**Kick-off memo: long-reach arc welding robot**

Builders of trailers, excavator booms and steel frames weld long seams that our short arms reach only from a travelling carriage. They ask for one floor-standing six-axis arc welding robot that covers such a frame from a fixed spot. We plan 800 a year.

**Work**
- Reach 2,008 mm from the base axis to the wrist centre.
- 4 kg at the tool flange, centred up to 50 mm ahead of it and 50 mm off its axis.
- Repeatability ±0.1 mm.
- Three main axes at 170°/s or more, wrist axes at 360°/s or more.
- Base turns ±150°, tool ±180°.
- With the wrist straight, the front 700 mm of the arm passes a 300 mm square opening, torch cable included.

**Fits**
- Floor: four M16 anchors on a 300 mm square.
- Our cabinet: 200 V servo supply, 4,650 W of motors in all.
- Our torch sensor: four M5 screws and two 4 mm pins on a 53 mm circle. The torch cable has a 26 mm plug at each end.
- Welding at 350 A, 60 % duty. A 15 kg spool of 1.2 mm wire (300 across, 103 wide, bore 52) travels with the robot.

**Conditions**
- Spatter, fume and grinding dust, 0 to 45 °C, two shifts.
- ISO 10218-1. Nothing may sink when power fails. A runaway of the base axis must end mechanically, and be put right with the robot standing.
- At most 350 kg with a full spool, for customers' risers.

**Cost**
Works cost under €16,000 without cabinet, welding source and torch.

**Means**
We have machining, sheet metal, painting and assembly. Foundries, forges, moulders, gear cutters, rubber and plastics firms and bearing and drive makers supply us, as they do any robot builder.

The designer's answer:

**Design decisions**

**1. What the shoulder must hold.** The worst static case is the arm straight out with 4 kg on the flange. With link masses estimated at 25 kg (lower arm), 40 kg (elbow), 12 kg (forearm) and 5 kg (wrist), plus feeder and cables, I estimate 846 N m at J2, still to be tested. The 4,650 W total leaves 2,000 W for this axis. That gives 9.55 N m × 111 × 0.85 = 900 N m rated. The shoulder therefore governs the layout.

**2. Keeping the torch cable out of the frame.** A cable outside the forearm needs a slack loop. At six times its 26 mm plug, the loop stands 156 mm off a forearm that is 157 mm high at its front flange. Together that is 313 mm, so the opening is lost. I lead the cable through the forearm: 40 mm bore at J4, 40 mm through the tool flange.

**3. A wrist on one side only.** The cable must leave the forearm and enter the flange on its axis. A fork would enclose it and add a second cheek, 24 mm thick like the first. A single beam leaves the cable free to bow past the wrist and easy to change.

**4. Dividing 2,008 mm.** The shoulder stands 185 mm forward and the lower arm is 760 mm. The forearm is 1,040 mm long and 220 mm above the elbow: √(1,040² + 220²) = 1,063 mm. Equal links would move the 40 kg elbow out by 151 mm and add 59 N m, making 905 N m, which is too much.

**5. Iron below, aluminium above.** Base and turret are ductile iron: stiff, and no drive has to lift them. The same lower arm in iron would weigh about 41 kg more and add 41 × 9.81 × 0.38 = 153 N m, so the cast links above J2 are A356-T6. A balancer would relieve J2, but it costs money and wears. I leave it out, but the small margin stays open until the masses are known.

**6. Drives, axis by axis.** J1 to J3 have cycloidal reducers, whose own bearings carry the links. The wrist has hollow or small strain-wave units.

| Axis | Motor, ratio | Needs | Rated / peak, N m | Speed |
|---|---|---|---|---|
| J1 | 1,200 W, 120:1 | about 150 kg m² to turn | 585 / 1,630 | 195°/s |
| J2 | 2,000 W, 111:1 | 846 N m | 900 / 2,690 | 200°/s |
| J3 | 800 W, 120:1 | 9.81 × (4×1.31 + 5×1.15 + 12×0.7 + 40×0.1) = 230 N m | 390 / 1,020 | 200°/s |
| J4 | 400 W, 80:1 | about 17 N m, wrist bent square | 61 / 183 | 420°/s |
| J5 | 150 W, 80:1 | 9.81 × (4×0.27 + 5×0.12) = 16.5 N m | 22 / 43 | 420°/s |
| J6 | 100 W, 50:1 | 39 N × 0.05 m = 2 N m | 6.5 / 14.5 | 600°/s |

J1 reaches full speed in about 0.3 s (3.4 rad/s × 150 / 1,630). At J2, 18 M10 bolts on a 144 mm circle carry 2,690 / (18 × 0.072) = 2.1 kN each by friction. At a coefficient of 0.15 that takes 14 kN of preload, under a third of what a class 12.9 screw bears.

**7. Play that shows at the wire.** J6's gears come after its reducer, so their play goes straight to the torch. The J6 drive floats in its seat. A jack screw sets it in until the mesh has no play, and four screws lock it. The flange runs in one preloaded crossed-roller bearing in the same casting. J1's first gears have 0.16 mm of play, which the 36.75:1 reducer behind them cuts to about 0.1 mm in all at full reach.

**8. Cables that twist instead of dragging.** A 59 mm liner in J1's bore takes all supplies. The encoder pairs follow the axis for 250 mm: 170° / 0.25 m = 680° a metre, and the chosen cable bears 820. The torch cable shares J4's 155° and J6's 205° over 1,214 mm, about 300° a metre, which its maker must still confirm. J6's wires make a coil round J5, 380 mm long between ties.

**9. Ending a runaway.** At 171° a lug under the turret meets a padded 24 mm pin, which is meant to bend and absorb the energy. The pin stands in a bar held by two bolts outside the turret's rim, so bar, pin and pad slide out sideways. J2 has urethane buffers and J3 a padded stop screw. J4 to J6 have no stops of their own and rely on software limits. Every motor has a spring-applied brake.

**10. Keeping 350 A out of the bearings.** A 12 mm phenolic disc with insulating bushes and pins separates flange and sensor, and the sensor holds its live socket in an insulating ball. Lip seals close the main joints and J6. Gaskets or foam strips close the socket panel, the turret and wrist motor covers and the elbow cover's mouth; silicone sealant closes the other covers' joints, which would else let dust in to the 200 V plugs, the 2 mm gap where a lifting eye's boss passes the side plate, and the two spare M8 threads that go through the turret column's front. It is renewed whenever a cover has been off. Only the arm cover and the reel's go without: the first shields the conduit, in a trough that is open at both ends, the second only the wire, and its lid comes off for each new spool. Spatter-proof sleeves cover the torch cable and the wires beside it.

**11. Castings at 800 a year.** The lower arm is about 980 mm long. A die that size would never pay back at this volume, and a weldment means long jig work and straightening. Sand castings need only patterns and cores, and this choice serves the cost aim most. They ask for draft, even walls and up to 3 mm of stock on machined faces.

**Making**
- Base, turret, arm, elbow, forearm, wrist and cast covers: sand cast, milled, painted. The aluminium links are aged to T6.
- J1 gears: 16MnCr5, hobbed, case-hardened, bores ground. J6 gears: tempered 42CrMo4, hobbed last, so no quench distorts them.
- Hubs, rings and guard tubes: turned.
- Flat covers, brackets and reel post: laser-cut, bent where needed.
- Gaskets and foam seals: die cut. Reel cover: vacuum-formed.
- Bought: motors, reducers, bearings, belts, seals, feeder, torch sensor, sockets, spindle.

**Assembly and service**
1. Build the J1 reducer into the turret and set both on the base. Add the stop, guard tube, liner and motor.
2. Fit the J2 drive and hang the lower arm on it.
3. Fit the J3 reducer, elbow and motor, then the J4 drive as one unit.
4. Add hub, forearm tube and beam, then the J5 drive and its belt.
5. Build the wrist on the bench: J6 drive, bearing, flange, J6 mesh, gear cover. Screw it on.
6. Lay harnesses and close the covers, with their gaskets or sealant. Fit disc, sensor, torch and reel.

Each cycloidal reducer has two grease plugs, so new grease drives out the old. Every axis has reamed holes for setting zero. J4's belt is tensioned from outside.

**Check against the brief**
- Reach 2,008 mm: met.
- 4 kg at the stated offsets: not shown yet. J2 has only 6 % in hand on estimated masses, so its load must be worked out from the model's masses before release, and its heating needs a test.
- Repeatability ±0.1 mm: to be tested. Play in J1's reducer and gears is the main risk.
- Speeds: met, 195°/s at the slowest main axis and 420°/s at the slowest wrist axis.
- Turning: met, base ±170°, tool ±205°.
- 300 mm opening: met, at most about 215 mm either way with the wrist straight. The cable's bow past the wrist is exposed and should be tried in a real frame.
- Anchors, torch face, cable plug, spool: met, with M16 clearance holes on a 300 mm square, four M5 threads and two 4 mm pins on a 53 mm circle, 40 mm bores for the 26 mm plug and a 51.6 mm hub for the spool's 52 mm bore.
- 200 V, 4,650 W: met.
- 350 A at 60 % duty: to be tested for heating.
- Spatter, dust, 0 to 45 °C, two shifts: dust not met, as the turret's open notch round the conduit and the open torch cable passage let it reach the 200 V plugs; both must be sealed, with the conduit left free to bend and the torch cable to twist and slide. The rest is to be tested. J6's wires flex round about 11 mm where 16 is usual, so that coil needs a life test, and first a 16 mm bend into J5.
- ISO 10218-1: not met yet. It asks for provision for adjustable mechanical stops on the base axis, and J1 has one fixed pin, so seats for them must be added. The rest is to be tested.
- Nothing sinks without power: every motor's brake closes without current; the holding torque is to be tested.
- Base runaway: mechanical stop met, changed with the robot standing. Whether pin and bar take the energy is to be tested.
- 350 kg: met, 306 kg with a full spool.
- €16,000: not costed. Sand castings, catalogue reducers and no balancer serve it.

Other trade-offs: changing J4's belt or motor means taking off the forearm. The folded robot's mass centre lies above its lifting eyes, so the slings must also bear on the padded arm. If they slip, 306 kg rolls over: a removable lifting frame must take the hook above the mass centre; its strength is to be worked out. This frame, the seats for J1's adjustable stops, longer J2 buffers, these two dust seals and the wider J6 bend aren't yet in the model that follows, and all five hold up its release. J2's rear buffer has only about 17 mm of stroke before castings meet, and the front one about as little. At 200°/s either blow could crack the arm: its energy must be worked out and both buffers lengthened to suit, which costs some swing at each end.

design.py (build123d, millimetres) builds the pieces and their assembly, and ends with product, the parts list, where each made piece names the folder of its shop programs. Its other words: bodies: what moves as one, the first standing still; joins: how the copies of a body hold; joints: a tree, each at 0 in the pose drawn; couples: gears, screws, belts and cables; cables: drawn only; order: each copy with the way it comes from, and how far; show: about six seconds of the product at work; stands: false if it is held, hung or bolted down; mounted: what a wall, door or bench holds; yearly: how many are made in a year; spec: the ratings, loads, sizes and flows of such a product; drives: what moves each axis; tools: tool points with their payload; harnesses: wires and cables with their ends, holds and runs, cut to length. Part 1 of 5:

FILE: design.py
"""Long-reach six-axis arc welding robot with a hollow forearm: 2,008 mm reach, 4 kg payload.

Each link has a frame of its own: x forward, y along the pitch axes, z up. Castings are drawn in their link's frame,
round pieces about their own z, at their stations along the joint's axis.
"""
import math
from bisect import bisect
from functools import cache
from itertools import accumulate
from typing import NamedTuple

from build123d import *


# ---------------------------------------------------------------- skeleton
SHOULDER_X, SHOULDER_Z = 185, 525
ARM_LENGTH = 760
ELBOW_RISE = 220
FOREARM_LENGTH = 1040
WRIST_LENGTH = 220
POSE = {"J1": 122, "J2": 25, "J3": 10.3, "J4": -6, "J5": 59.5, "J6": -28}

BASE = Rot(0, 0, 180)
TURRET = BASE * Rot(0, 0, POSE["J1"])
ARM = TURRET * Pos(SHOULDER_X, 0, SHOULDER_Z) * Rot(0, POSE["J2"], 0)
ELBOW = ARM * Pos(0, 0, ARM_LENGTH) * Rot(0, POSE["J3"], 0)
FOREARM = ELBOW * Pos(0, 0, ELBOW_RISE) * Rot(POSE["J4"], 0, 0)
WRIST = FOREARM * Pos(FOREARM_LENGTH, 0, 0) * Rot(0, POSE["J5"], 0)
FLANGE = WRIST * Rot(POSE["J6"], 0, 0)

J2_AT = (SHOULDER_X, SHOULDER_Z)  # on the turret
J3_AT = (0, ARM_LENGTH)  # on the lower arm
J4_AT = (0, ELBOW_RISE)  # on the elbow
J5_AT = (FOREARM_LENGTH, 0)  # on the forearm

# ---------------------------------------------------------------- shop standards
# Screws are class 12.9, set with medium thread locker; plugs with thread sealant; washers are 300 HV. The aluminium links are aged to T6.
STOCK = 3  # on the machined faces of castings
DRAFT = 1.5
LEAD_IN = 0.8
EDGE_BREAK = 0.4  # on the milled edges that a hand meets; it is not drawn
SPOT_FACE = 1.5  # under screw heads on a cast skin
SLOT_PLAY, SLOT_TRAVEL = 0.03, 1  # of a dowel across its slot, which is E8, and along it
GASKET_SHEET, GASKET = 2, 1.5  # as cut, and squeezed by a quarter
FOAM_SHEET, FOAM = 4, 2.7  # closed-cell, as cut, and squeezed by a third
BEARING_PRESS, BEARING_SLIP = 0.01, 0.01  # k5 shafts; H7 bores, in which the standing outer rings slide
PILOT_PLAY = 0.06  # comes off the large spigots
PITCH = {3: 0.5, 4: 0.7, 5: 0.8, 6: 1, 8: 1.25, 10: 1.5, 12: 1.75, 16: 2, 20: 2.5}
CLEARANCE = {3: 3.4, 4: 4.5, 5: 5.5, 6: 6.6, 8: 9, 10: 11, 12: 13.5, 16: 18}
HEAD = {3: 5.5, 4: 7, 5: 8.5, 6: 10, 8: 13, 10: 16, 12: 18, 16: 24, 20: 30}  # ISO 4762
WASHER = {4: (4.3, 9, 0.8), 5: (5.3, 10, 1), 6: (6.4, 12, 1.6), 8: (8.4, 16, 1.6), 10: (10.5, 20, 2)}  # ISO 7089
KEY = {3: 2.5, 4: 3, 5: 4, 6: 5, 8: 6, 10: 8, 12: 10, 16: 14, 20: 17}
COUNTERBORE = {3: 6.5, 4: 8, 5: 10, 6: 11, 8: 17, 10: 21}  # M8 and M10 with room for a washer
PLANES = {"X": Plane.YZ, "Y": Plane.XZ, "Z": Plane.XY}
UPRIGHT = Plane((0, 0, 0), (0, 0, 1), (0, 1, 0))  # for rows that run up z: (z, x0, x1, y0, y1)


# ---------------------------------------------------------------- outlines and simple bodies
def across(axis, level=0):
    """The sketch plane square to an axis: (y, z) on X, (x, z) on Y, (x, y) on Z."""
    return PLANES[axis].offset(-level if axis == "Y" else level)


def polar(radius, angle, at=(0, 0)):
    return at[0] + radius * math.cos(math.radians(angle)), at[1] + radius * math.sin(math.radians(angle))


def circle_of(count, pitch_circle, first=0, at=(0, 0)):
    return tuple(polar(pitch_circle / 2, first + 360 * k / count, at) for k in range(count))


def grid(us, vs):
    return tuple((u, v) for u in us for v in vs)


def oblong(u0, u1, v0, v1, radius=0):
    return (u0, v0, radius), (u1, v0, radius), (u1, v1, radius), (u0, v1, radius)


def outline(corners):
    """A face inside corners (u, v, radius), anticlockwise."""
    points, turns = [Vector(c[0], c[1]) for c in corners], []
    for k, (p, corner) in enumerate(zip(points, corners)):
        back, on = (points[k - 1] - p).normalized(), (points[(k + 1) % len(points)] - p).normalized()
        half, radius = math.radians(back.get_angle(on)) / 2, corner[2] if len(corner) > 2 else 0
        leg = radius / math.tan(half)
        turns.append((p + back * leg, p + (back + on).normalized() * (radius / math.sin(half) - radius), p + on * leg) if radius else (p,))
    return closed(turns)


def band(wheels, inset=0):
    """A face inside a band that runs anticlockwise round wheels (u, v, radius); those of negative radius lie outside it."""
    normals, turns = [], []
    for a, b in zip(wheels, (*wheels[1:], wheels[0])):
        normals.append(math.degrees(math.atan2(b[1] - a[1], b[0] - a[0]) - math.acos((a[2] - b[2]) / math.dist(a[:2], b[:2]))))
    for k, (u, v, radius) in enumerate(wheels):
        wrap = (normals[k] - normals[k - 1]) % 360 - 360 * (radius < 0)
        turns.append([Vector(polar(radius - inset, normals[k - 1] + wrap * f, (u, v))) for f in (0, 0.5, 1)])
    return closed(turns)


def closed(turns):
    """Joins corners and three-point arcs by straight lines."""
    edges = []
    for turn, following in zip(turns, (*turns[1:], turns[0])):
        if len(turn) == 3:
            edges.append(Edge.make_three_point_arc(*turn))
        if (following[0] - turn[-1]).length > 1e-6:
            edges.append(Edge.make_line(turn[-1], following[0]))
    return Face(Wire(edges))


def disc(d, at=(0, 0)):
    return Face(Wire.make_circle(d / 2, Plane((*at, 0))))


def prism(face, axis, start, end):
    return Solid.extrude(across(axis, start) * face, across(axis, end).origin - across(axis, start).origin)


def rod(d, axis, start, end, at=(0, 0)):
    return prism(disc(d, at), axis, start, end)


def block(x0, x1, y0, y1, z0, z1, radius=0):
    return prism(outline(oblong(x0, x1, y0, y1, radius)), "Z", z0, z1)


def drafted(face, axis, start, end, edge=0, angle=DRAFT):
    """A prism that narrows from start to end, where its edge is rounded."""
    root, body = across(axis, start), prism(face, axis, start, end)
    way = (across(axis, end).origin - root.origin).normalized()
    body = body.draft([f for f in body.faces() if abs(f.normal_at().dot(way)) < 0.5], Plane(root.origin, z_dir=way), angle)
    return body.fillet(edge, body.faces().sort_by(Axis(root.origin, way))[-1].edges()) if edge else body


def creases(part, where=lambda point: True):
    """The edges at which two faces meet at an angle."""
    sides = {}
    for face in part.faces():
        for edge in face.edges():
            sides.setdefault(edge, []).append(face)
    return [e for e, f in sides.items() if len(f) == 2 and where(e @ 0.5) and f[0].normal_at(e @ 0.5).get_angle(f[1].normal_at(e @ 0.5)) > 15]


# ---------------------------------------------------------------- sculpted bodies
def section(x, y0, y1, z0, z1, above, below):
    """The outline at x, widest at the parting z = 0. above, below: how full each half is, from 2 (an ellipse) to 10 (square)."""
    y, half, edges = (y0 + y1) / 2, (y1 - y0) / 2, []
    for high, power in ((z1, above), (z0, below)):
        lean = min(math.tan(math.radians(DRAFT)) * abs(high), 0.6 * half)
        turns = [k * math.pi / 400 for k in range(401)]
        rise = [abs(math.sin(t)) ** (2 / power) if 0 < k < 400 else 0 for k, t in enumerate(turns)]
        fine = [Vector(x, y + (half - lean * r) * math.copysign(abs(math.cos(t)) ** (2 / power), math.cos(t)), high * r) for t, r in zip(turns, rise)]
        run = [0, *accumulate((b - a).length for a, b in zip(fine, fine[1:]))]
        spots = [(bisect(run, s := run[-1] * k / 16) - 1, s) for k in range(1, 16)]
        points = [fine[0], *(fine[i] + (fine[i + 1] - fine[i]) * ((s - run[i]) / (run[i + 1] - run[i])) for i, s in spots), fine[-1]]
        ways = [Vector(0, -lean, way * high).normalized() * (run[-1] / 16) for way in (1, -1)]
        edges.append(Edge.make_spline(points, ways, parameters=list(range(17)), scale=False))
    return Wire(edges)


def sculpted(rows, at=Plane.XY, count=24):
    """A loft through rows (x, y0, y1, z0, z1, above, below), by even steps on curves that never overshoot them."""
    steps = [math.hypot(b[0] - a[0], max(abs(v - u) for u, v in zip(a[1:5], b[1:5]))) for a, b in zip(rows, rows[1:])]
    rates = [[(v - u) / h for u, v in zip(a, b)] for a, b, h in zip(rows, rows[1:], steps)]
    slopes = [rates[0], *([2 * p * q / (p + q) if p * q > 0 else 0 for p, q in zip(a, b)] for a, b in zip(rates, rates[1:])), rates[-1]]
    sections = []
    for i in range(count):
        s, k = i * sum(steps) / (count - 1), 0
        while k < len(steps) - 1 and s > steps[k]:
            s, k = s - steps[k], k + 1
        t, h = s / steps[k], steps[k]
        sections.append(at * section(*((1 + 2 * t) * (1 - t) ** 2 * a + t * (1 - t) ** 2 * h * p + t * t * (3 - 2 * t) * b + t * t * (t - 1) * h * q
                                       for a, b, p, q in zip(rows[k], rows[k + 1], slopes[k], slopes[k + 1]))))
    return Solid.make_loft(sections)


def barrel(x, y, radius, *rest):
    """Rows that close a body round a joint's axis at (x, y); a negative radius closes its start."""
    return sorted((x + radius * math.sin(a), y - abs(radius) * math.cos(a), y + abs(radius) * math.cos(a), *rest) for a in map(math.radians, range(0, 85, 7)))


# ---------------------------------------------------------------- machined features
class Side(NamedTuple):
    """A face that looks along way ("+Z", "-Y"), at level on that axis."""
    way: str
    level: float

    @property
    def sign(self):
        return 1 if self.way[0] == "+" else -1

    @property
    def out(self):
        return Vector(*(self.sign * (axis == self.way[1]) for axis in "XYZ"))

    def lifted(self, height):
        return Side(self.way, self.level + self.sign * height)

    def reverse(self):
        return Side("+-"[self.sign > 0] + self.way[1], self.level)

    def point(self, at=(0, 0)):
        return across(self.way[1], self.level).from_local_coords((*at, 0))

    def place(self, at=(0, 0), turn=0):
        return Location(Plane(self.point(at), PLANES[self.way[1]].x_dir, self.out)) * Rot(0, 0, turn)

    def above(self, face, height):
        return prism(face, self.way[1], self.level, self.lifted(height).level)


class Slope(NamedTuple):
    """A slanted side for jig-drilled holes: the xy plane of a frame."""
    frame: Location

    @property
    def out(self):
        return self.frame.z_axis.direction

    def lifted(self, height):
        return Slope(self.frame * Pos(0, 0, height))

    def point(self, at):
        return self.place(at).position

    def place(self, at):
        return self.frame * Pos(*at)


class Round(NamedTuple):
    """A turned body: steps (diameter, from, to) along z, outside and inside; a fourth number is the diameter at the end of a taper."""
    outside: list
    inside: list = ()
    chamfer: float = 0.5

    def profile(self):
        """(radius, z) up the outside and down the inside, with the outer corners chamfered."""
        def run(steps):
            return [p for s in steps for p in ((s[0] / 2, s[1]), (s[3 if len(s) > 3 else 0] / 2, s[2]))]
        bore = run(self.inside or [(0, self.outside[0][1], self.outside[-1][2])])
        points, result = [Vector(p) for p in dict.fromkeys(run(self.outside) + bore[::-1])], []
        for k, p in enumerate(points):
            back, on = points[k - 1] - p, points[(k + 1) % len(points)] - p
            size = min(self.chamfer, back.length / 3, on.length / 3)
            sharp = size and p.X > 0 and on.normalized().cross(back.normalized()).Z > 0.9
            result += [p + back.normalized() * size, p + on.normalized() * size] if sharp else [p]
        return [(p.X, p.Y) for p in result]

    def body(self):
        return Solid.revolve(Plane.XZ * outline(self.profile()), 360, Axis.Z)


class Facing(NamedTuple):
    """An open face, milled flat over (u0, u1, v0, v1)."""
    side: Side
    span: tuple
    height: float = STOCK + 1

    def rooms(self):
        return [self.side.above(outline(oblong(*self.span)), self.height)]


class Pocket(NamedTuple):
    """A milled floor with walls, inside corners (u, v, radius)."""
    side: Side
    corners: tuple
    height: float = STOCK + 1

    def face(self):
        return outline(self.corners)

    def rooms(self):
        return [self.side.above(self.face(), self.height)]


class Flats(NamedTuple):
    """Two flats for an open spanner, which run back from a round piece's end."""
    side: Side
    width: float
    length: float

    def rooms(self):
        half = self.width / 2
        return [self.side.lifted(-self.length).above(outline(oblong(u, u + half, -half, half)), self.length) for u in (half, -self.width)]


class Slot(NamedTuple):
    """A blind slot for a dowel, which goes in from a side."""
    side: Side
    at: tuple
    turn: float
    width: float
    depth: float

    def face(self):
        return band([(*polar(SLOT_TRAVEL / 2, self.turn + end, self.at), self.width / 2) for end in (0, 180)])

    def rooms(self):
        return [self.side.lifted(-self.depth).above(self.face(), self.depth)]


class Seat(NamedTuple):
    """A round recess above its floor. One that locates a piece is H7 and has a lead-in at its mouth."""
    side: Side
    d: float
    height: float
    at: tuple = (0, 0)
    fit: bool = True

    def face(self):
        return disc(self.d, self.at)

    def rooms(self):
        mouth = self.height - LEAD_IN
        steps = [(self.d, 0, mouth), (self.d, mouth, self.height, self.d + 2 * LEAD_IN)] if self.fit else [(self.d, 0, self.height)]
        return [self.side.place(self.at) * Round(steps, chamfer=0).body()]


class Groove(NamedTuple):
    """A groove round a turned piece, for an O-ring or as a thread's relief: the diameter of its floor, and its walls along z."""
    d: float
    start: float
    end: float

    def rooms(self):
        return [Round([(self.d + 8, self.start, self.end)], [self], 0).body()]


class Holes(NamedTuple):
    """Holes that go in from a side. kind: "drill", "ream" or "tap"; spot: (diameter, height) of a counterbore above the side.
    in_jig: the jig's drills have a longer point, and its reamers cut to the bottom."""
    side: Side
    points: tuple
    d: float
    depth: float
    kind: str = "drill"
    through: bool = True
    spot: tuple = ()
    in_jig: bool = False

    @property
    def drill(self):
        return {"drill": self.d, "ream": self.d - 0.2, "tap": round(self.d - PITCH.get(self.d, 0) + 0.01, 1)}[self.kind]

    @property
    def drilled(self):
        """How deep the drill's full diameter goes."""
        return self.depth + (0.5 if self.through else {"drill": 0, "ream": 0 if self.in_jig else 1, "tap": 2 * PITCH.get(self.d, 0)}[self.kind])

    def rooms(self):
        steps = [(self.d, -self.depth, 0)] * bool(self.depth) + ([(self.spot[0], 0, self.spot[1])] if self.spot else [])
        if not self.through:
            tip = (0.3 if self.in_jig else 0.18) * self.drill
            steps = [(0, -self.drilled - tip, -self.drilled, self.drill)] + [(self.drill, -self.drilled, -self.depth)] * (self.drilled > self.depth) + steps
        hole = Round(steps, chamfer=0).body()
        return [self.side.place(p) * hole for p in self.points]

    def hole_and_slot(self, depth):
        """In the piece that is set on a pair of dowels: a hole places it, and a slot that points at the hole clocks it, so that the dowels' distance may stray."""
        first, second = self.points
        side, turn = self.side.reverse(), math.degrees(math.atan2(second[1] - first[1], second[0] - first[0]))
        return [self._replace(side=side, points=(first,), depth=depth), Slot(side, second, turn, self.d + SLOT_PLAY, depth)]

    def places(self, lift=0):
        return [self.side.lifted(lift).place(p) for p in self.points]

    def threads(self):
        return [{"male": False, "d": self.d, "pitch": PITCH[self.d], "from": list(self.side.point(p)), "to": list(self.side.lifted(-self.depth).point(p))} for p in self.points]


class Screws(NamedTuple):
    """A pattern of cap screws. side: the face of the tapped piece; grip: from there to under the heads."""
    side: Side
    points: tuple
    size: int
    length: float
    grip: float

    def tapped(self, wall=0):
        """The tapped holes: blind, or through a wall of that thickness."""
        return Holes(self.side, self.points, self.size, wall or math.ceil(self.length - self.grip + 1.6 * PITCH[self.size]), "tap", bool(wall))

    def clear(self, sunk=0, wall=0):
        """The clearance holes in the piece under the heads, counterbored so deep."""
        return Holes(self.side.lifted(self.grip), self.points, CLEARANCE[self.size], wall or self.grip, spot=(COUNTERBORE[self.size], sunk) if sunk else ())

    def spot_faces(self, d):
        """The seats of the heads, cut into a cast skin."""
        return self.clear()._replace(depth=0, spot=(d, 2 * SPOT_FACE))

    def about(self, at=(0, 0)):
        """The same pattern for a round piece, whose own z is the axis through at."""
        flip = -1 if self.side.way[1] == "Y" else 1
        return self._replace(side=Side("-+"[self.side.sign * flip > 0] + "Z", flip * self.side.level), points=tuple((u - at[0], v - at[1]) for u, v in self.points))

    def places(self):
        return [self.side.lifted(self.grip).place(p) for p in self.points]


def zero_hole(way, level, at, d=6, in_jig=True):
    """One of two reamed holes on either side of a joint. At the joint's zero a setting block's two pins go into them."""
    return Holes(Side(way, level), (at,), d, d + 2, "ream", False, in_jig=in_jig)


def grease_way(side, at, depth):
    """A drilling to the far side of a reducer, and the thread for its plug."""
    mouth = Holes(side, (at,), 12, 18, "tap", False)
    return Holes(side, (at,), mouth.drill, depth, through=False, in_jig=True), mouth


def machine(*features):
    """Cuts faces, seats and holes from the part that is being built."""
    for holes in (False, True):
        rooms = [room for feature in features if isinstance(feature, Holes) == holes for room in feature.rooms()]
        if rooms:
            add(rooms, mode=Mode.SUBTRACT)


def on_axis(axis, at=(0, 0)):
    """The place of round pieces on an axis of a link."""
    return Location(PLANES[axis]) * Pos(*at)


# ---------------------------------------------------------------- servo motors, each with brake and absolute encoder
class Servo(NamedTuple):
    watts: int
    rpm: tuple  # rated, top
    square: float
    lengths: tuple  # flange, stator with flange, brake, encoder
    pilot: tuple  # diameter, height
    pitch_circle: float
    screw: int
    shaft: tuple  # diameter, length, key
    cap: float
    grams: int

    @property
    def torque(self):
        return 9.55 * self.watts / self.rpm[0]

    def holes(self, at=(0, 0)):
        return circle_of(4, self.pitch_circle, 45, at)

    def seats(self, side, at=(0, 0)):
        """In the wall of a gear chamber: the recess for the flange's O-ring, and the pilot's bore."""
        d, depth = self.pilot[0], self.pilot[1] + 1
        return Seat(side.lifted(-MOTOR_RING_DEPTH), d + 4.2, MOTOR_RING_DEPTH, at, False), Seat(side.lifted(-depth), d, depth - MOTOR_RING_DEPTH, at)


MOTOR_CORD, MOTOR_RING_DEPTH = 1.5, 1.15
SERVOS = {  # robot servos, wound for a wide range of speed; 4,650 W in all
    "J1": Servo(1200, (2000, 5000), 130, (10, 85, 35, 34), (110, 5), 145, 8, (24, 38, 8), 84, 8200),
    "J2": Servo(2000, (2000, 5000), 130, (10, 110, 38, 38), (110, 5), 145, 8, (24, 50, 8), 84, 10400),
    "J3": Servo(800, (2000, 5000), 100, (10, 128, 40, 26), (80, 3), 115, 6, (19, 40, 6), 70, 5200),
    "J4": Servo(400, (3000, 6000), 60, (7, 72, 28, 18), (50, 3), 70, 5, (14, 30, 5), 54, 1750),
    "J5": Servo(150, (3000, 6000), 40, (4, 64, 30, 16), (30, 2.5), 46, 4, (8, 25, 3), 38, 800),
    "J6": Servo(100, (3000, 6000), 40, (4, 52, 30, 16), (30, 2.5), 46, 4, (8, 18, 3), 38, 700),
}

# ---------------------------------------------------------------- base
BASE_D, BASE_TOP, BASE_WALL = 384, 165, 10
ANCHOR_SQUARE, FOOT_R, FOOT_HEIGHT = 300, 32, 26
DECK_UNDER, DECK_TOP, J1_FACE = 50, 75, 70
BOX_REAR, BOX_HALF, BOX_TOP = -325, 118, 131
BATTERY_BOX_FRONT, BATTERY_BOX_TOP, PANEL_WALL = -228, 186, 4
J1_CARRIER_D, J1_GUARD_D, J1_GUARD_FOOT = 170, 68, 72
BOARD_AT, BATTERY_AT = (-277, 5), (-277, -72)
BOARD_HOLES = grid((-19, 19), (-31, 31))

ANCHOR_HOLES = Holes(Side("+Z", FOOT_HEIGHT), grid(*[(-ANCHOR_SQUARE / 2, ANCHOR_SQUARE / 2)] * 2), 18, FOOT_HEIGHT, spot=(34, 4))  # for M16 anchors
J1_CARRIER_BOLTS = Screws(Side("-Z", J1_FACE), sum((circle_of(3, 135, a) for a in (-22, 0, 22)), ()), 12, 40, J1_FACE - DECK_UNDER)
J1_GUARD_SCREWS = Screws(Side("-Z", DECK_UNDER), circle_of(3, 85), 4, 12, 4)
LID_SCREWS = Screws(Side("+Z", BATTERY_BOX_TOP), grid((BOX_REAR + 9, BATTERY_BOX_FRONT - 11), (13 - BOX_HALF, BOX_HALF - 13)), 4, 10, 2)
PANEL_SCREWS = Screws(Side("-X", BOX_REAR), grid((-104, 104), (20, 65, 110)), 5, 14, PANEL_WALL + GASKET)
BOARD_POSTS = Holes(Side("+Z", BOX_TOP), tuple((BOARD_AT[0] + u, BOARD_AT[1] + v) for u, v in BOARD_HOLES), 3, 7, "tap", False)
BATTERY_SCREWS = Screws(Side("+Z", BOX_TOP), grid((BATTERY_AT[0] - 23, BATTERY_AT[0] + 23), BATTERY_AT[1:]), 3, 6, 1)
# It stands in a bar, whose two bolts lie outside the turret's rim: bar, pin and pad slide out of their trough sideways and are changed as one
J1_STOP_X, J1_STOP_SEAT, J1_STOP_ROOT, J1_STOP_PAD = -208, 75, 115, (150, 166)
J1_STOP_WIDTH, J1_STOP_HALF = 32, 103
J1_STOP = Holes(Side("+Z", J1_STOP_ROOT), ((J1_STOP_X, 0),), 24, J1_STOP_ROOT - J1_STOP_SEAT, "ream")
J1_STOP_BOLTS = Screws(Side("+Z", J1_STOP_SEAT), grid((J1_STOP_X - 4,), (-90, 90)), 12, 60, J1_STOP.depth)
# Grease goes in at the drum, up round the guard tube, through the reducer and out at the gear chamber's ceiling
J1_GREASE_AT, J1_GREASE_Z, J1_GREASE_RECESS = (14, -47), 60, 2
J1_GREASE_WAY = grease_way(Side("-Y", 1 - BASE_D / 2), (J1_GREASE_AT[0], J1_GREASE_Z), BASE_D / 2 - 1 + J1_GREASE_AT[1])
J1_GREASE_RISER = Holes(Side("+Z", J1_FACE - J1_GREASE_RECESS), (J1_GREASE_AT,), 6, 8, through=False)
BASE_EARTH = Screws(Side("-Z", DECK_UNDER), ((-68, 14),), 4, 8, 1.8)  # on bare, milled iron
BASE_POSTS = Holes(Side("-Z", DECK_UNDER), grid((-150,), (-34, 34)), 6, 10, "tap", False)
PIN_AT = (122, 166)  # at J1's zero a setting rod drops through the turret's rim into this hole
BASE_PINS = Holes(Side("-Z", 0), (PIN_AT, (-PIN_AT[0], -PIN_AT[1])), 8, FOOT_HEIGHT + 2, "ream")
BASE_CUTS = [
    Facing(Side("-Z", 0), (BOX_REAR - 1, 195, -195, 195)),
    Seat(Side("-Z", DECK_UNDER), 176, STOCK + 1, fit=False),
    Seat(Side("-Z", J1_FACE + 1), J1_GUARD_FOOT, J1_FACE - DECK_UNDER + 1),
    J1_CARRIER_BOLTS.clear(), J1_GUARD_SCREWS.tapped(), BASE_EARTH.tapped(), BASE_POSTS._replace(spot=(14, STOCK + 1)), BASE_PINS,
    Facing(Side("+Z", BATTERY_BOX_TOP), (BOX_REAR - 1, BATTERY_BOX_FRONT + 1, -BOX_HALF, BOX_HALF)),
    Seat(Side("+Z", DECK_TOP), 214, STOCK + 1, fit=False),
    Seat(Side("+Z", J1_FACE), J1_CARRIER_D, DECK_TOP - J1_FACE),
    Seat(J1_GREASE_RISER.side, 106, J1_GREASE_RECESS, fit=False), J1_GREASE_RISER,
    Pocket(Side("+Z", BOX_TOP), oblong(-308, -246, -37, 46, 11)), Pocket(Side("+Z", BOX_TOP), oblong(-308, -246, -98.3, -45.7, 11)),
    ANCHOR_HOLES, LID_SCREWS.tapped(), Holes(J1_STOP_BOLTS.side, J1_STOP_BOLTS.points, J1_STOP_BOLTS.size, 0, spot=(27, STOCK + 1)),
]
BASE_JIG = [PANEL_SCREWS.tapped(), BOARD_POSTS, BATTERY_SCREWS.tapped(), J1_STOP_BOLTS.tapped()._replace(in_jig=True), *J1_GREASE_WAY]


@cache
def base_skin():
    corner = ANCHOR_SQUARE / 2
    with BuildPart() as skin:
        add(drafted(disc(BASE_D), "Z", -STOCK, BASE_TOP, 4, 1))
        with PolarLocations(0, 4):
            add(drafted(band([(corner, corner, FOOT_R), (90, 90, 88)]), "Z", -STOCK, FOOT_HEIGHT + 2, 4, 3))
        add(drafted(outline(oblong(BOX_REAR - 20, -100, -BOX_HALF, BOX_HALF, 12)), "Z", -STOCK, BATTERY_BOX_TOP + STOCK, 0, 1)
            - prism(outline(((BATTERY_BOX_FRONT, BOX_TOP, 4), (0, BOX_TOP), (0, 200), (BATTERY_BOX_FRONT - 2, 200))), "Y", -150, 150))
        split(bisect_by=across("X", BOX_REAR))
        trough = outline(oblong(J1_STOP_X - J1_STOP_WIDTH / 2 - 3, J1_STOP_X + J1_STOP_WIDTH / 2 + 1.5, -BOX_HALF - 20, J1_STOP_HALF + 3, 3))
        add(drafted(trough, "Z", J1_STOP_SEAT - 3, BASE_TOP + 1, 0, -1), mode=Mode.SUBTRACT)
        add([drafted(disc(25, p), "Z", J1_STOP_SEAT - 4, J1_STOP_SEAT + STOCK, 0, 3) for p in J1_STOP_BOLTS.points])
    return skin.part


@cache
def base_rooms():
    """The cup round the reducer; the cable room under the deck, with the socket box and the battery box."""
    inside = BASE_D - 2 * BASE_WALL
    grease_rib = drafted(outline(oblong(J1_GREASE_AT[0] - 13, J1_GREASE_AT[0] + 13, -BASE_D / 2, -70, 5)), "Z", DECK_UNDER - 1, J1_FACE + 1, 3, 5)
    with BuildPart() as cup:
        add(drafted(disc(inside - 6), "Z", BASE_TOP + 1, DECK_UNDER + 15, 8, 1))
        add([drafted(disc(206), "Z", DECK_UNDER, DECK_TOP + STOCK, 0, 5), grease_rib], mode=Mode.SUBTRACT)
    with BuildPart() as room:
        add(drafted(disc(inside), "Z", -STOCK - 1, DECK_UNDER + 2, 8, 2))
        add([rod(166, "Z", DECK_UNDER - STOCK, DECK_TOP), block(-185, -136, -48, 48, DECK_UNDER - STOCK, DECK_TOP, 10), grease_rib], mode=Mode.SUBTRACT)
        add(rod(J1_GUARD_D - 2 * STOCK, "Z", 30, DECK_TOP + 10))
        add(prism(outline(oblong(-95, 95, 12, BOX_TOP - 14, 14)), "X", BOX_REAR - 1, -300))
        add(prism(outline(oblong(-105, 105, 10, BOX_TOP - 14, 12)), "X", BOX_REAR + 18, -194)
            - [prism(outline(oblong(J1_STOP_X - 30, -170, J1_STOP_SEAT - 14, BASE_TOP, 10)), "Y", -BOX_HALF, BOX_HALF),
               *(block(x - 14, -170, y - 18, y + 18, J1_STOP_SEAT - 36, J1_STOP_SEAT, 12) for x, y in J1_STOP_BOLTS.points)])
        add(prism(outline(oblong(-55, 55, 8, DECK_UNDER - 4, 10)), "X", -200, -150))
        add(block(BOX_REAR + 13, BATTERY_BOX_FRONT - 14, -104, 104, BOX_TOP + 2, BATTERY_BOX_TOP + STOCK + 1, 14))
        add(block(-300, -252, 56, 96, 100, BOX_TOP + 10, 12))
    return cup.part, room.part


def make_base():
    with BuildPart() as base:
        add(base_skin())
        add(base_rooms(), mode=Mode.SUBTRACT)
        machine(*BASE_CUTS, *BASE_JIG)
    return base.part


# ---------------------------------------------------------------- turret
DISC_D, DISC_UNDER, DISC_TOP = 440, 169, 200
J1_CASE_FACE, J1_CASE_D, J1_CEILING, J1_MOTOR_FACE = 120, 199, 176, 198
J1_MODULE, J1_PINION_TEETH, J1_WHEEL_TEETH = 1.5, 37, 121
J1_MOTOR_AT = (-J1_MODULE * (J1_PINION_TEETH + J1_WHEEL_TEETH) / 2, 0)
WELL_R, WELL_RIGHT, WELL_LEFT, WELL_FRONT, WELL_TOP = 214, -90, 114, 44, 280
SHOULDER_R, SHOULDER_FACE, J2_CASE_FACE, J2_CASE_D, J2_MOTOR_FACE = 135, -78, -40, 244, 30
SIDE_FACE, SIDE_DRAFT = -250, 1
SIDE_BOX = ((-215, 196, 10), (192, 196, 10), (192, 274, 14), (58, 330, 20), (-60, 330, 100), (-215, 304, 14))
RIDGE, EAVES = SIDE_BOX[-2:]
ROOF_PITCH = math.degrees(math.atan2(RIDGE[1] - EAVES[1], RIDGE[0] - EAVES[0]))
REAR_ROOF = Slope(Pos(EAVES[0], SIDE_FACE - STOCK, EAVES[1]) * Rot(0, -ROOF_PITCH, 0) * Rot(SIDE_DRAFT, 0, 0))
COLUMN = [(190, 52, 208, -76, 102, 5, 7), (250, 52, 228, -76, 102, 5, 7), (330, 52, 258, -80, 102, 5, 7), (400, 52, 287, -112, 96, 5, 8),
          (440, 51, 303, -130, 62, 5, 9), (485, 49, 318, -130, 36, 5, 10), *barrel(SHOULDER_Z, SHOULDER_X, SHOULDER_R + 2, -130, 34, 5, 10)]
COLUMN_ROOM = [(197, 63, 199, -65, 91, 5, 7), (250, 63, 217, -65, 91, 5, 7), (330, 63, 247, -67, 91, 5, 7), (395, 63, 274, -67, 84, 5, 8), (432, 63, 288, -67, 54, 5, 8),
               (455, 66, 294, -64, 30, 5, 8)]
REEL_AT, REEL_OUTLET_LEAN = (-95, 590), 50
OUTLET_OFFSET, OUTLET_SKEW = 120, 47  # the wire leaves on the tangent of a half-full coil, and crosses the cover's wall at this angle

J1_CASE_BOLTS = Screws(Side("-Z", J1_CASE_FACE), circle_of(14, 233, 180 / 14), 10, 35, 22)
J1_MOTOR_BOLTS = Screws(Side("+Z", J1_MOTOR_FACE), SERVOS["J1"].holes(J1_MOTOR_AT), 8, 20, 10)
COVER_FLANGE = 6  # of the cast covers on turret and elbow
HOOD_SCREWS = Screws(Side("+Z", WELL_TOP - GASKET), ((-205, -25), (-205, 25), *grid((-150, 20), (-81, 107))), 5, 16, GASKET + COVER_FLANGE - SPOT_FACE)
SIDE_SCREWS = Screws(Side("-Y", SIDE_FACE), ((-205, 214), (5, 214), (182, 214), (182, 267), (5, 319), (-205, 295)), 6, 14, 3)
J2_CASE_BOLTS = Screws(Side("-Y", J2_CASE_FACE), circle_of(12, 224, 15, J2_AT), 10, 40, 22)
J2_RING_SCREWS = Screws(Side("-Y", SHOULDER_FACE), circle_of(6, 257, 0, J2_AT), 5, 25, 16)
J2_MOTOR_BOLTS = Screws(Side("+Y", J2_MOTOR_FACE), SERVOS["J2"].holes(J2_AT), 8, 20, 10)
POST_BOLTS = Screws(Side("+Y", WELL_LEFT), grid((REEL_AT[0] - 32, REEL_AT[0] + 32), (232, 262)), 8, 20, 8)
EYE_X, EYE_Y, EYE_SEAT = -78, -244, 321  # the lower arm passes the ring, whichever way that stands when it is tight
EYE_BOSS_HALF, EYE_BOSS_UNDER = 19, 298  # the eye's boss stands out through a notch in the side plate
EYES = [Holes(Side("+Z", EYE_SEAT), ((EYE_X, EYE_Y),), 12, EYE_SEAT - EYE_BOSS_UNDER, "tap", spot=(32, 9)),
        Holes(Side("+Z", DISC_TOP - 1), ((70, 178),), 12, DISC_TOP - 1 - DISC_UNDER, "tap", spot=(32, 4))]  # across the mass centre of the folded robot
TURRET_POSTS = Holes(Side("+Z", J1_MOTOR_FACE), ((-40, -58), (22, -58), (-40, 58)), 6, 12, "tap", False)
J1_GREASE = Holes(Side("+Z", J1_MOTOR_FACE), ((16, 66),), 8, J1_MOTOR_FACE - J1_CEILING, "tap")
J2_GREASE = Holes(Side("+Y", J2_MOTOR_FACE - 4), (polar(84, 90, J2_AT),), 8, 18, "tap", spot=(14, 10))
J2_STOP = Holes(Side("+X", 194), ((-150, 234),), 8, 14, "tap")
J2_STOP_BED = 0.5  # the buffer beds down on the drafted wall
J2_REAR_STOP = Holes(REAR_ROOF, ((40, 100),), 8, 10, "tap")  # the arm comes down flat on this buffer, with the web of its trough
J2_LEAD_HOLE = Holes(Side("+Y", WELL_LEFT), ((-15, 245),), 20, 16)
TURRET_PINS = Holes(Side("-Z", DISC_UNDER), grid((-PIN_AT[0], PIN_AT[0]), PIN_AT[1:]), 8, DISC_TOP - DISC_UNDER + 1, "ream")
COLUMN_MOUNTS = Holes(Side("+X", 251), grid((-3, 41), (293,)), 8, 24, "tap")
CENTRE_FLOAT = 0.4  # over the centre gear's upper bearing
TURRET_CUTS = [
    Seat(Side("-Z", J1_CASE_FACE), 268, STOCK + 1, fit=False),
    Seat(Side("-Z", J1_CASE_FACE + 22), J1_CASE_D, 22),
    Seat(Side("-Z", J1_CEILING), 124, STOCK + 1, fit=False),
    Seat(Side("-Z", J1_CEILING + 10 + CENTRE_FLOAT), 100 + BEARING_SLIP, 10 + CENTRE_FLOAT),
    Seat(Side("-Z", J1_CEILING + 18), 86, 8 - CENTRE_FLOAT),
    J1_CASE_BOLTS.tapped(), TURRET_PINS,
    Facing(Side("-Y", SIDE_FACE), (-220, 196, 192, 280)),
    *(Pocket(Side("-Y", SIDE_FACE), oblong(*span, 268, 342, 11)) for span in ((-226, EYE_X - EYE_BOSS_HALF - 1), (EYE_X + EYE_BOSS_HALF + 1, 196))),  # beside the eye's boss
    Seat(Side("-Y", SHOULDER_FACE), 2 * SHOULDER_R + 7, STOCK + 1, J2_AT, False),
    Seat(Side("-Y", J2_CASE_FACE), J2_CASE_D, J2_CASE_FACE - SHOULDER_FACE, J2_AT),
    SIDE_SCREWS.tapped(), J2_CASE_BOLTS.tapped(), J2_RING_SCREWS.tapped(),
    Pocket(Side("+Y", J2_MOTOR_FACE), oblong(SHOULDER_X - 70, SHOULDER_X + 70, SHOULDER_Z - 70, SHOULDER_Z + 70, 11), 24),
    *SERVOS["J2"].seats(J2_MOTOR_BOLTS.side, J2_AT),
    Pocket(Side("+Y", WELL_LEFT), oblong(REEL_AT[0] - 62, REEL_AT[0] + 62, 212, 296, 11)),
    J2_MOTOR_BOLTS.tapped(), J2_GREASE,
    Pocket(Side("+Z", J1_MOTOR_FACE), ((-186, -68, 11), (30, -68, 11), (30, 76, 11), (-60, 76, 30), (-186, 68, 11)), 8),
    *SERVOS["J1"].seats(J1_MOTOR_BOLTS.side, J1_MOTOR_AT),
    J1_MOTOR_BOLTS.tapped(), *EYES,
]
TURRET_JIG = [HOOD_SCREWS.tapped(), POST_BOLTS.tapped(wall=14), TURRET_POSTS, J1_GREASE, J2_STOP, J2_REAR_STOP, J2_LEAD_HOLE, COLUMN_MOUNTS,
              zero_hole("+X", SHOULDER_X + SHOULDER_R + 1, (-52, SHOULDER_Z))]


def well_plan(inset=0):
    return (disc(2 * (WELL_R - inset)) & outline(oblong(-300, 70, WELL_RIGHT + inset, WELL_LEFT - 1 - inset))).faces()[0]


@cache
def turret_skin():
    with BuildPart() as side_box:
        add(drafted(outline(SIDE_BOX), "Y", SIDE_FACE - STOCK, -40, 0, -SIDE_DRAFT))
        add(drafted(outline(oblong(EYE_X - EYE_BOSS_HALF, EYE_X + EYE_BOSS_HALF, EYE_BOSS_UNDER, EYE_SEAT + STOCK, 3)), "Y", SIDE_FACE, EYE_Y - EYE_BOSS_HALF, 2))
        add(block(-300, 70, WELL_RIGHT, 0, 150, 400), mode=Mode.SUBTRACT)
    with BuildPart() as skin:
        add(sculpted(COLUMN, UPRIGHT, 34))
        split(bisect_by=across("Y", SHOULDER_FACE - STOCK), keep=Keep.BOTTOM)
        revolve(Plane.XZ * outline(((0, J1_CASE_FACE - STOCK), (129, J1_CASE_FACE - STOCK), (131, DISC_UNDER, 6), (DISC_D / 2, DISC_UNDER, 3),
                                    (DISC_D / 2, DISC_TOP - 1, 6), (100, DISC_TOP + 4), (0, DISC_TOP + 4))), Axis.Z)
        add(prism(well_plan(), "Z", DISC_TOP - 10, WELL_TOP - GASKET))
        add([side_box.part, drafted(disc(86, J1_MOTOR_AT), "Z", DISC_UNDER + 2, 139, 4)])
        add(drafted(outline(oblong(REEL_AT[0] - 52, REEL_AT[0] + 52, 217, 277, 8)), "Y", WELL_LEFT - 4, WELL_LEFT + 2, 0, 10))
        add(block(194, 217, -17, 17, J1_STOP_PAD[0] - 1, DISC_UNDER + 5, 4))  # the lug that meets the base's stop
        add([drafted(outline(oblong(226, COLUMN_MOUNTS.side.level, 280, 306, 3)), "Y", 0, end, 1, 1) for end in (-15, 53)])  # the pad on the column's front
        add(drafted(outline(oblong(145, 155, 280, 380, 3)), "Y", -68, -96) & prism(outline(((-94, 280), (-68, 280), (-68, 378), (-76, 378))), "X", 140, 160))  # gusset
    return skin.part


@cache
def turret_rooms():
    """Gear chamber, motor well, column and side box as one room; the pocket under the disc; the J2 reducer's room."""
    with BuildPart() as room:
        add(Round([(J1_CASE_D - 2 * STOCK, J1_CASE_FACE - 5, J1_CEILING + 1), (74, J1_CEILING + 1, J1_MOTOR_FACE + 10)], chamfer=0).body())
        add(Round([(116, J1_CEILING - 2, J1_CEILING + 2)], [(74, J1_CEILING - 2, J1_CEILING + 2)], 0).body(), mode=Mode.SUBTRACT)
        add(rod(68, "Z", 146, J1_MOTOR_FACE + 10, J1_MOTOR_AT))
        add(prism(well_plan(13), "Z", J1_MOTOR_FACE + STOCK, WELL_TOP + 5) - block(WELL_FRONT - 9, 100, -200, 200, 0, 400)
            - [rod(13, "Z", WELL_TOP - 18, WELL_TOP + 6, p) for p in HOOD_SCREWS.points if p[1] < WELL_RIGHT + 13])
        add(sculpted(COLUMN_ROOM, UPRIGHT, 14) - [rod(226, "Y", -100, 120, J2_AT), rod(2 * SHOULDER_R, "Y", -100, -10, J2_AT)])
        add(prism(outline(oblong(-46, 74, 214, 268, 14)), "X", 20, 90))
        add(prism(outline(oblong(200, COLUMN_MOUNTS.side.level - 13, 286, 312, 3)), "Y", -9, 47))  # keeps the wall even behind the column's pad
        add(drafted(outline(((-207, 207, 6), (184, 207, 6), (184, 269, 8), (56, 322, 14), (-60, 322, 92), (-207, 297, 8))), "Y", SIDE_FACE - 5, WELL_RIGHT - 9, 0, -1)
            - [rod(20, "Y", SIDE_FACE - 6, SIDE_FACE + 24, p) for p in SIDE_SCREWS.points] - block(EYE_X - 25, EYE_X + 25, EYE_Y - 24, EYE_Y + 24, EYE_BOSS_UNDER, 340, 6))
        add(prism(outline(((80, 205, 6), (184, 205, 6), (184, 270, 8), (80, 313, 8))), "Y", WELL_RIGHT - 10, -82))  # thins the wall between side box and column
        add(prism(outline(oblong(-52, 34, 214, 268, 12)), "Y", WELL_RIGHT - 15, WELL_RIGHT + 16))
        add(block(24, 108, SIDE_FACE - 30, SIDE_FACE + 58, 290, 350, 16))  # the conduit's notch
    with BuildPart() as pocket:
        revolve(Plane.XZ * outline(((138, DISC_UNDER - 1), (195, DISC_UNDER - 1), (194, 188, 6), (139, 188, 6))), Axis.Z)
        add([block(-230, 0, -68, 68, 150, 200), rod(34, "Z", 150, 200, *EYES[1].points)], mode=Mode.SUBTRACT)
    gears = Round([(60, -J2_MOTOR_FACE - 8, -8), (202, -8, -J2_CASE_FACE + STOCK), (J2_CASE_D - 2 * STOCK, -J2_CASE_FACE + STOCK, -SHOULDER_FACE + 5)], chamfer=0)
    return room.part, pocket.part, on_axis("Y", J2_AT) * gears.body()


def make_turret():
    with BuildPart() as turret:
        add(turret_skin())
        add(turret_rooms(), mode=Mode.SUBTRACT)
        machine(*TURRET_CUTS, *TURRET_JIG)
    return turret.part


TURRET_COVER_SIDE = ((-196, 270), (WELL_FRONT, 270), (WELL_FRONT - 3, 400, 16), (-14, 400, 20), (-48, 361, 24), (-193, 361, 16))
TURRET_COVER_WALL, TURRET_COVER_WIDTH = 4, (-75, 101)
TURRET_COVER_CUTS = [Facing(Side("-Z", WELL_TOP), (-216, WELL_FRONT + 2, WELL_RIGHT, WELL_LEFT + 1)), HOOD_SCREWS.spot_faces(10)]
TURRET_COVER_JIG = [HOOD_SCREWS.clear()]


def turret_cover_body(inset):
    with BuildPart() as cover:
        add(prism(Face(outline(TURRET_COVER_SIDE).outer_wire().offset_2d(-inset)) if inset else outline(TURRET_COVER_SIDE), "Y", -100, 120))
        add(drafted(outline(oblong(-300, 100, TURRET_COVER_WIDTH[0] + inset, TURRET_COVER_WIDTH[1] - inset)), "Z", WELL_TOP - 2 - inset / 4, 410), mode=Mode.INTERSECT)
        fillet(creases(cover.part, lambda p: p.Z > WELL_TOP), 14 - inset)
    return cover.part


@cache
def turret_cover_skin():
    with BuildPart() as skin:
        add(rod(2 * WELL_R, "Z", WELL_TOP - 2, WELL_TOP + COVER_FLANGE))
        add(block(-300, WELL_FRONT + 1, WELL_RIGHT + 3, WELL_LEFT - 1, 270, 300, 12), mode=Mode.INTERSECT)
        draft([f for f in skin.faces() if abs(f.normal_at().Z) < 0.5], across("Z", WELL_TOP - 2), 2)
        add(turret_cover_body(0))
    return skin.part


def make_turret_cover():
    with BuildPart() as cover:
        add(turret_cover_skin())
        add(turret_cover_body(TURRET_COVER_WALL), mode=Mode.SUBTRACT)
        machine(*TURRET_COVER_CUTS, *TURRET_COVER_JIG)
    return cover.part


# ---------------------------------------------------------------- lower arm
ARM_OUTLINE = ((0, 0, 114), (222, 165, -150), (184, 622, -120), (*J3_AT, 104))
ARM_PARTING, ARM_COVER_FACE, TROUGH_FLOOR = -118, -210, -158
J2_HUB_FACE, J2_FACE, J2_DISH_FLOOR, J2_CARRIER_D = -103, -108, -134, 180
J3_HUB_FACE, J3_DISH_FLOOR, J3_CASE_D, J3_RING_FACE = -88, -128, 160, -66
ARM_PROFILE = ((-146, -130), (J2_HUB_FACE + STOCK, -130), (J2_HUB_FACE + STOCK, 300, 900), (J3_HUB_FACE + STOCK, 620, 900), (J3_HUB_FACE + STOCK, 880), (-134, 880),
               (-134, 780, 120), (ARM_COVER_FACE - 2, 635, 170), (ARM_COVER_FACE - 2, 55, 150), (-146, -35, 90))
TROUGH = ((0, 0, 92), (130, 165, -100), (180, 575, -150), (*J3_AT, 73), (-28, 700, 50), (-278, 170, -200))
ARM_WINDOWS = (255, 470)
ARM_COVER = (-94, 48, 150, 586)
ARM_STOP_BOSSES = ((-128, 275), (-128, 543))

J2_HUB_BOLTS = Screws(Side("-Y", J2_FACE), sum((circle_of(3, 144, 295 + 17 * k) for k in (-2.5, -1.5, -0.5, 0.5, 1.5, 2.5)), ()), 10, 45, J2_FACE - J2_DISH_FLOOR)
J3_CASE_BOLTS = Screws(Side("-Y", J3_RING_FACE), circle_of(16, 175, 0, J3_AT), 8, 70, 54)
J3_CASE_HOLES = J3_CASE_BOLTS.clear(sunk=72, wall=32)
ARM_COVER_SCREWS = Screws(Side("-Y", ARM_COVER_FACE), grid((-87, 39), (164, 375, 562)), 6, 16, 3)
J2_GREASE_RECESS = 3  # leads from the plug to the carrier's bore
ARM_GREASE = [Holes(Side("-Y", J2_DISH_FLOOR), ((30, 0),), 8, J2_FACE - J2_GREASE_RECESS - J2_DISH_FLOOR, "tap"),
              Holes(Side("-Y", J3_DISH_FLOOR), (polar(45, 60, J3_AT),), 8, 20, "tap")]
J3_STOP = Screws(Side("+Y", J3_HUB_FACE), ((-22, 620),), 20, 20, 0)  # the elbow's two lugs meet its padded head 2 degrees past each end of J3
ARM_EARTH = BASE_EARTH._replace(side=Side("-Y", TROUGH_FLOOR + 0.5), points=((4, 375),))
ARM_CLAMP_AT, CLAMP_PITCH, CLAMP_HEIGHT, CLAMP_SUNK = (-24, 320), 48, 19, 6  # the conduit is clamped to the trough's floor before the cover goes on
ARM_CLAMP_SCREWS = Screws(Side("-Y", TROUGH_FLOOR - 13.5), circle_of(2, CLAMP_PITCH, 0, ARM_CLAMP_AT), 5, 45, 2 * CLAMP_HEIGHT - CLAMP_SUNK)
ARM_STOPS = Holes(Side("+X", 74), ARM_STOP_BOSSES, 8, 20, "tap")

ARM_CUTS = [
    Seat(Side("+Y", J2_HUB_FACE), 2 * SHOULDER_R + 12, STOCK + 1, fit=False),
    Seat(Side("+Y", J2_FACE), J2_CARRIER_D, J2_HUB_FACE - J2_FACE),
    Seat(Side("+Y", J2_FACE - J2_GREASE_RECESS), 80, J2_GREASE_RECESS, fit=False),
    Facing(Side("+Y", J3_HUB_FACE), (-110, 110, 540, 870)),
    Seat(Side("+Y", J3_HUB_FACE - 20), J3_CASE_D, 20, J3_AT),
    Facing(Side("-Y", ARM_COVER_FACE), (-115, 100, 70, 630)),
    Seat(Side("-Y", J2_DISH_FLOOR), 166, STOCK + 1, fit=False),
    J2_HUB_BOLTS.clear(), J3_CASE_HOLES, ARM_COVER_SCREWS.tapped(), ARM_EARTH.tapped()._replace(depth=0, kind="drill", through=True, spot=(20, 3)),
    Holes(ARM_CLAMP_SCREWS.side, ARM_CLAMP_SCREWS.points, ARM_CLAMP_SCREWS.size, 0, spot=(20, STOCK)),
]
ARM_JIG = [*ARM_GREASE, ARM_STOPS, J3_STOP.tapped(wall=J3_STOP.length), ARM_EARTH.tapped(wall=7), ARM_CLAMP_SCREWS.tapped(),
           zero_hole("+X", ARM_OUTLINE[0][2], (ARM_PARTING, 0)), zero_hole("-X", -ARM_OUTLINE[-1][2], (-104, ARM_LENGTH))]


@cache
def arm_skin():
    with BuildPart() as skin:
        add([drafted(band(ARM_OUTLINE), "Y", ARM_PARTING, end, 0, 2) for end in (-220, -80)])
        add(prism(outline(ARM_PROFILE), "X", -150, 150), mode=Mode.INTERSECT)
        fillet(creases(skin.part), 8)
        for y, z in ARM_STOP_BOSSES:
            add(drafted(outline(((y - 22, z - 22, 21), (-101, z - 23, 4), (-101, z + 23, 4), (y - 22, z + 22, 21))), "X", 50, ARM_STOPS.side.level, 1.5, 2))
        add([drafted(disc(188), "Y", -220, J2_DISH_FLOOR - 2, 6, 3), drafted(disc(150, J3_AT), "Y", -220, J3_DISH_FLOOR, 5, 3)], mode=Mode.SUBTRACT)
        add(drafted(band(TROUGH), "Y", -220, TROUGH_FLOOR, 6, 2), mode=Mode.SUBTRACT)
        add([drafted(disc(17, p), "Y", TROUGH_FLOOR + 1, ARM_CLAMP_SCREWS.side.level - 2, 0, 5) for p in ARM_CLAMP_SCREWS.points])
    return skin.part


@cache
def arm_rooms():
    with BuildPart() as room:
        add(prism(outline(((-103, 125), (62, 125), (56, 655), (-96, 655))), "Y", TROUGH_FLOOR + 7, -108))
        fillet(room.edges(), 8)
        for z in ARM_WINDOWS:
            add(prism(outline(oblong(-55, 5, z - 45, z + 45, 25)), "Y", TROUGH_FLOOR - 1, TROUGH_FLOOR + 12))
    return (room.part,)


def make_lower_arm():
    with BuildPart() as arm:
        add(arm_skin())
        add(arm_rooms(), mode=Mode.SUBTRACT)
        machine(*ARM_CUTS, *ARM_JIG)
    return arm.part


# ---------------------------------------------------------------- elbow housing
ELBOW_R, ELBOW_FRONT, ELBOW_REAR, ELBOW_SIDE = 100, 165, -10, -150
SHELF_TOP, SHELF_END, ELBOW_BOX_INNER = 185, 68, -68
J3_BOSS_FACE, J3_FACE, J3_CARRIER_D, J3_MOTOR_FACE = -41, -36, 135, -10
J4_CENTRES, J4_LEAN = 89, 20
J4_MOTOR_AT = polar(J4_CENTRES, J4_LEAN - 90, J4_AT)
ELBOW_ROWS = [*barrel(0, 0, -ELBOW_R, -46, 60, 7, 9), (35, -93, 128, -50, 68, 6, 8), (65, -74, 180, -60, 84, 6, 6), (100, -32, 206, -74, 99, 7, 6), (135, -13, 214, -82, 101, 8, 7),
              (220, -12, 214, -85, 92, 8, 8), (285, -12, 212, -84, 86, 8, 8), (303, -8, 210, -80, 80, 8, 8), (312, 4, 204, -68, 68, 8, 8)]
ELBOW_BOX = ((73, 100, 10), (162, 100, 10), (162, 300, 10), (48, 300, 10), (48, 162, 20))
J4_PLATE = ((*J4_MOTOR_AT, 66), (*J4_AT, 86))
J4_PLATE_FRONT, J4_CASE_FRONT = 188, 207
J4_CASE_CIRCLE = circle_of(12, 158, J4_LEAN - 15, J4_AT)  # of the size 40 reducer; six of its bolts go on through the plate into the housing

J3_CARRIER_BOLTS = Screws(Side("+Y", J3_FACE), circle_of(4, 110, -14) + circle_of(4, 110, 14), 10, 30, 13.5)
J3_MOTOR_BOLTS = Screws(Side("+Y", J3_MOTOR_FACE), SERVOS["J3"].holes(), 6, 22, 10)
J4_THROUGH_BOLTS = Screws(Side("+X", ELBOW_FRONT), tuple(J4_CASE_CIRCLE[k] for k in (0, 1, 3, 4, 6, 7)), 6, 55, J4_CASE_FRONT - ELBOW_FRONT)
J4_PLATE_BOLTS = Screws(Side("+X", ELBOW_FRONT), tuple(polar(58.5, J4_LEAN + a, J4_MOTOR_AT) for a in (180, 240, 300, 0)), 6, 30, 16)
J4_PLATE_DOWELS = Holes(Side("+X", ELBOW_FRONT), circle_of(2, 156, J4_LEAN, J4_AT), 6, 10, "ream", False)
ELBOW_COVER_SCREWS = Screws(Side("-Y", ELBOW_SIDE), ((155, 108), (155, 293), (55, 293), (55, 172)), 5, 16, COVER_FLANGE - SPOT_FACE)
FEEDER_BRACKET_SCREWS = Screws(Side("-X", ELBOW_REAR), grid((-30, 30), (154, 172)), 6, 16, 6)
ELBOW_POSTS = Holes(Side("-Y", -90), ((122, 205), (143, 250)), 6, 12, "tap", False)
J3_LEAD_HOLE = Holes(Side("+Y", 89), ((108, 228),), 20, 18, spot=(28, 6))
J3_BORE = 60
J3_GREASE_WAY = grease_way(Side("-X", -97), (-27.5, -29), 95)  # into the bore at the reducer's motor side; the other plug is in the arm's hub
J4_GAUGE_HOLE = Holes(Side("+Y", 92), ((150, 188),), 12, 22, "tap", spot=(18, 8))  # to see the J4 belt and to try its tension
SPARE_ENTRY = Holes(Side("+Z", 301), ((106, -108),), 20, 9)
ZERO_MARK = (-106, -91, 176, 204)  # the fixed mark for J4, beside the collar
ZERO_MARK_SCREWS = Screws(Side("+X", ELBOW_FRONT), grid((-100,), (182, 198)), 3, 6, 1.5)
ELBOW_CUTS = [
    Facing(Side("-Y", ELBOW_SIDE), (44, 166, 96, 304)),
    Seat(Side("-Y", J3_BOSS_FACE), 202, 38, fit=False),
    Seat(Side("-Y", J3_FACE), J3_CARRIER_D, J3_FACE - J3_BOSS_FACE),
    ELBOW_COVER_SCREWS.tapped(),
    Seat(Side("+Y", J3_MOTOR_FACE), 140, STOCK + 2, fit=False),
    *SERVOS["J3"].seats(J3_MOTOR_BOLTS.side),
    J3_CARRIER_BOLTS.clear(sunk=12.5), J3_MOTOR_BOLTS.tapped(), J3_LEAD_HOLE, J4_GAUGE_HOLE,
    Facing(Side("+X", ELBOW_FRONT), (ZERO_MARK[0] - 3, 104, 45, 315)),
    J4_THROUGH_BOLTS.tapped(), J4_PLATE_BOLTS.tapped(), J4_PLATE_DOWELS, ZERO_MARK_SCREWS.tapped(wall=10),
    Pocket(Side("-X", ELBOW_REAR), oblong(-48, 48, 120, 200, 11), 14),
    FEEDER_BRACKET_SCREWS.tapped(),
]
ELBOW_JIG = [ELBOW_POSTS, *J3_GREASE_WAY, SPARE_ENTRY, zero_hole("-X", -ELBOW_R, (-24, 0))]


@cache
def elbow_skin():
    with BuildPart() as skin:
        add(sculpted(ELBOW_ROWS, UPRIGHT, 40))
        split(bisect_by=across("X", ELBOW_FRONT + STOCK), keep=Keep.BOTTOM)
        add(prism(outline(oblong(-60, SHELF_END, SHELF_TOP, 360, 10)), "Y", -120, 120), mode=Mode.SUBTRACT)  # the feeder's recess
        add(drafted(outline(ELBOW_BOX), "Y", ELBOW_SIDE - STOCK, ELBOW_BOX_INNER, 4, -1))
        add(drafted(outline(((104, -11, 4), (143, -4, 4), (152, 106, 5), (92, 106, 5))), "Y", -30, -82, 2, 2)
            & prism(outline(((-90, -20), (-62, -20), (-32, 40), (-32, 110), (-90, 110))), "X", 80, 160))  # front stop lug
        add(drafted(outline(oblong(-22, 24, 114, 152, 6)), "Y", 0, -82, 2))  # rear stop lug
        add(drafted(outline(oblong(95, 160, 0, 72, 8)), "Z", 296, 319, 3, 3))  # the pad on top
        add(drafted(outline(oblong(156, ELBOW_FRONT + STOCK - 0.5, ZERO_MARK[2] - 2, ZERO_MARK[3] + 2, 1.5)), "Y", ELBOW_BOX_INNER - 2, ZERO_MARK[0] - 1, 0, 1))  # under the zero mark
    return skin.part


@cache
def elbow_rooms():
    """The J4 drive's room with the side box; the J3 motor's pocket."""
    with BuildPart() as room:
        add(prism(outline(((-26, 92, 10), (76, 92, 24), (76, SHELF_TOP - 9, 10), (-62, SHELF_TOP - 9, 10), (-62, 135, 20))), "X", ELBOW_REAR + 18, 125))
        add(prism(outline(oblong(-72, 74, 140, 300, 30)), "X", SHELF_END + 9, 140))
        add(prism(band(((*J4_MOTOR_AT, 52), (*J4_AT, 70))), "X", 118, ELBOW_FRONT + STOCK + 1))
        add(prism(outline(((88, 20, 6), (112, 30, 10), (142, 70, 10), (142, 110, 8), (30, 110, 8), (30, 84, 6), (70, 58, 30))), "Y", -32, 52))
        add(prism(outline(((98, 56, 6), (126, 56, 10), (144, 80, 10), (144, 150, 8), (20, 150, 8), (20, 112, 6), (66, 94, 30))), "Y", -52, 0))
        add(rod(50, "X", SHELF_END - 1, 90, J4_AT))
        add(prism(outline(((79, 107, 8), (155, 107, 8), (155, 293, 8), (55, 293, 8), (55, 164, 14))), "Y", ELBOW_SIDE - STOCK - 1, ELBOW_POSTS.side.level)
            - [rod(14, "Y", ELBOW_SIDE - 6, -80, p) for p in ELBOW_COVER_SCREWS.points]
            - block(40, 170, ELBOW_SIDE - 6, ELBOW_SIDE + 5, 100, 156))  # a lip, on which the seal of the cover's mouth lies
        add(prism(outline(((80, 150, 12), (134, 150, 12), (134, 190, 8), (110, 190, 8), (110, 222, 8), (134, 222, 8), (134, 266, 12), (80, 266, 12))), "Y", -96, -50))
    with BuildPart() as pocket:
        add(drafted(disc(156), "Y", 110, J3_MOTOR_FACE + STOCK, 4, 2))
        add(rod(J3_BORE, "Y", -50, 0))
    return room.part, pocket.part


def make_elbow_housing():
    with BuildPart() as elbow:
        add(elbow_skin())
        add(elbow_rooms(), mode=Mode.SUBTRACT)
        machine(*ELBOW_CUTS, *ELBOW_JIG)
    return elbow.part


ELBOW_COVER_FACE, ELBOW_COVER_WALL = -202, 4
ELBOW_COVER_DOME = ((82, 118, 15), (131, 118, 15), (131, 269, 15), (80, 269, 15))
ELBOW_MOUTH = ((40, 80, 8), (140, 80, 8), (134, 120, 10), (40, 138, 8))
CONDUIT_D = 34.5  # so that it bears the full range of J2 and J3
ELBOW_CLAMP_AT, ELBOW_CLAMP_LEAN = (106, 140), -12
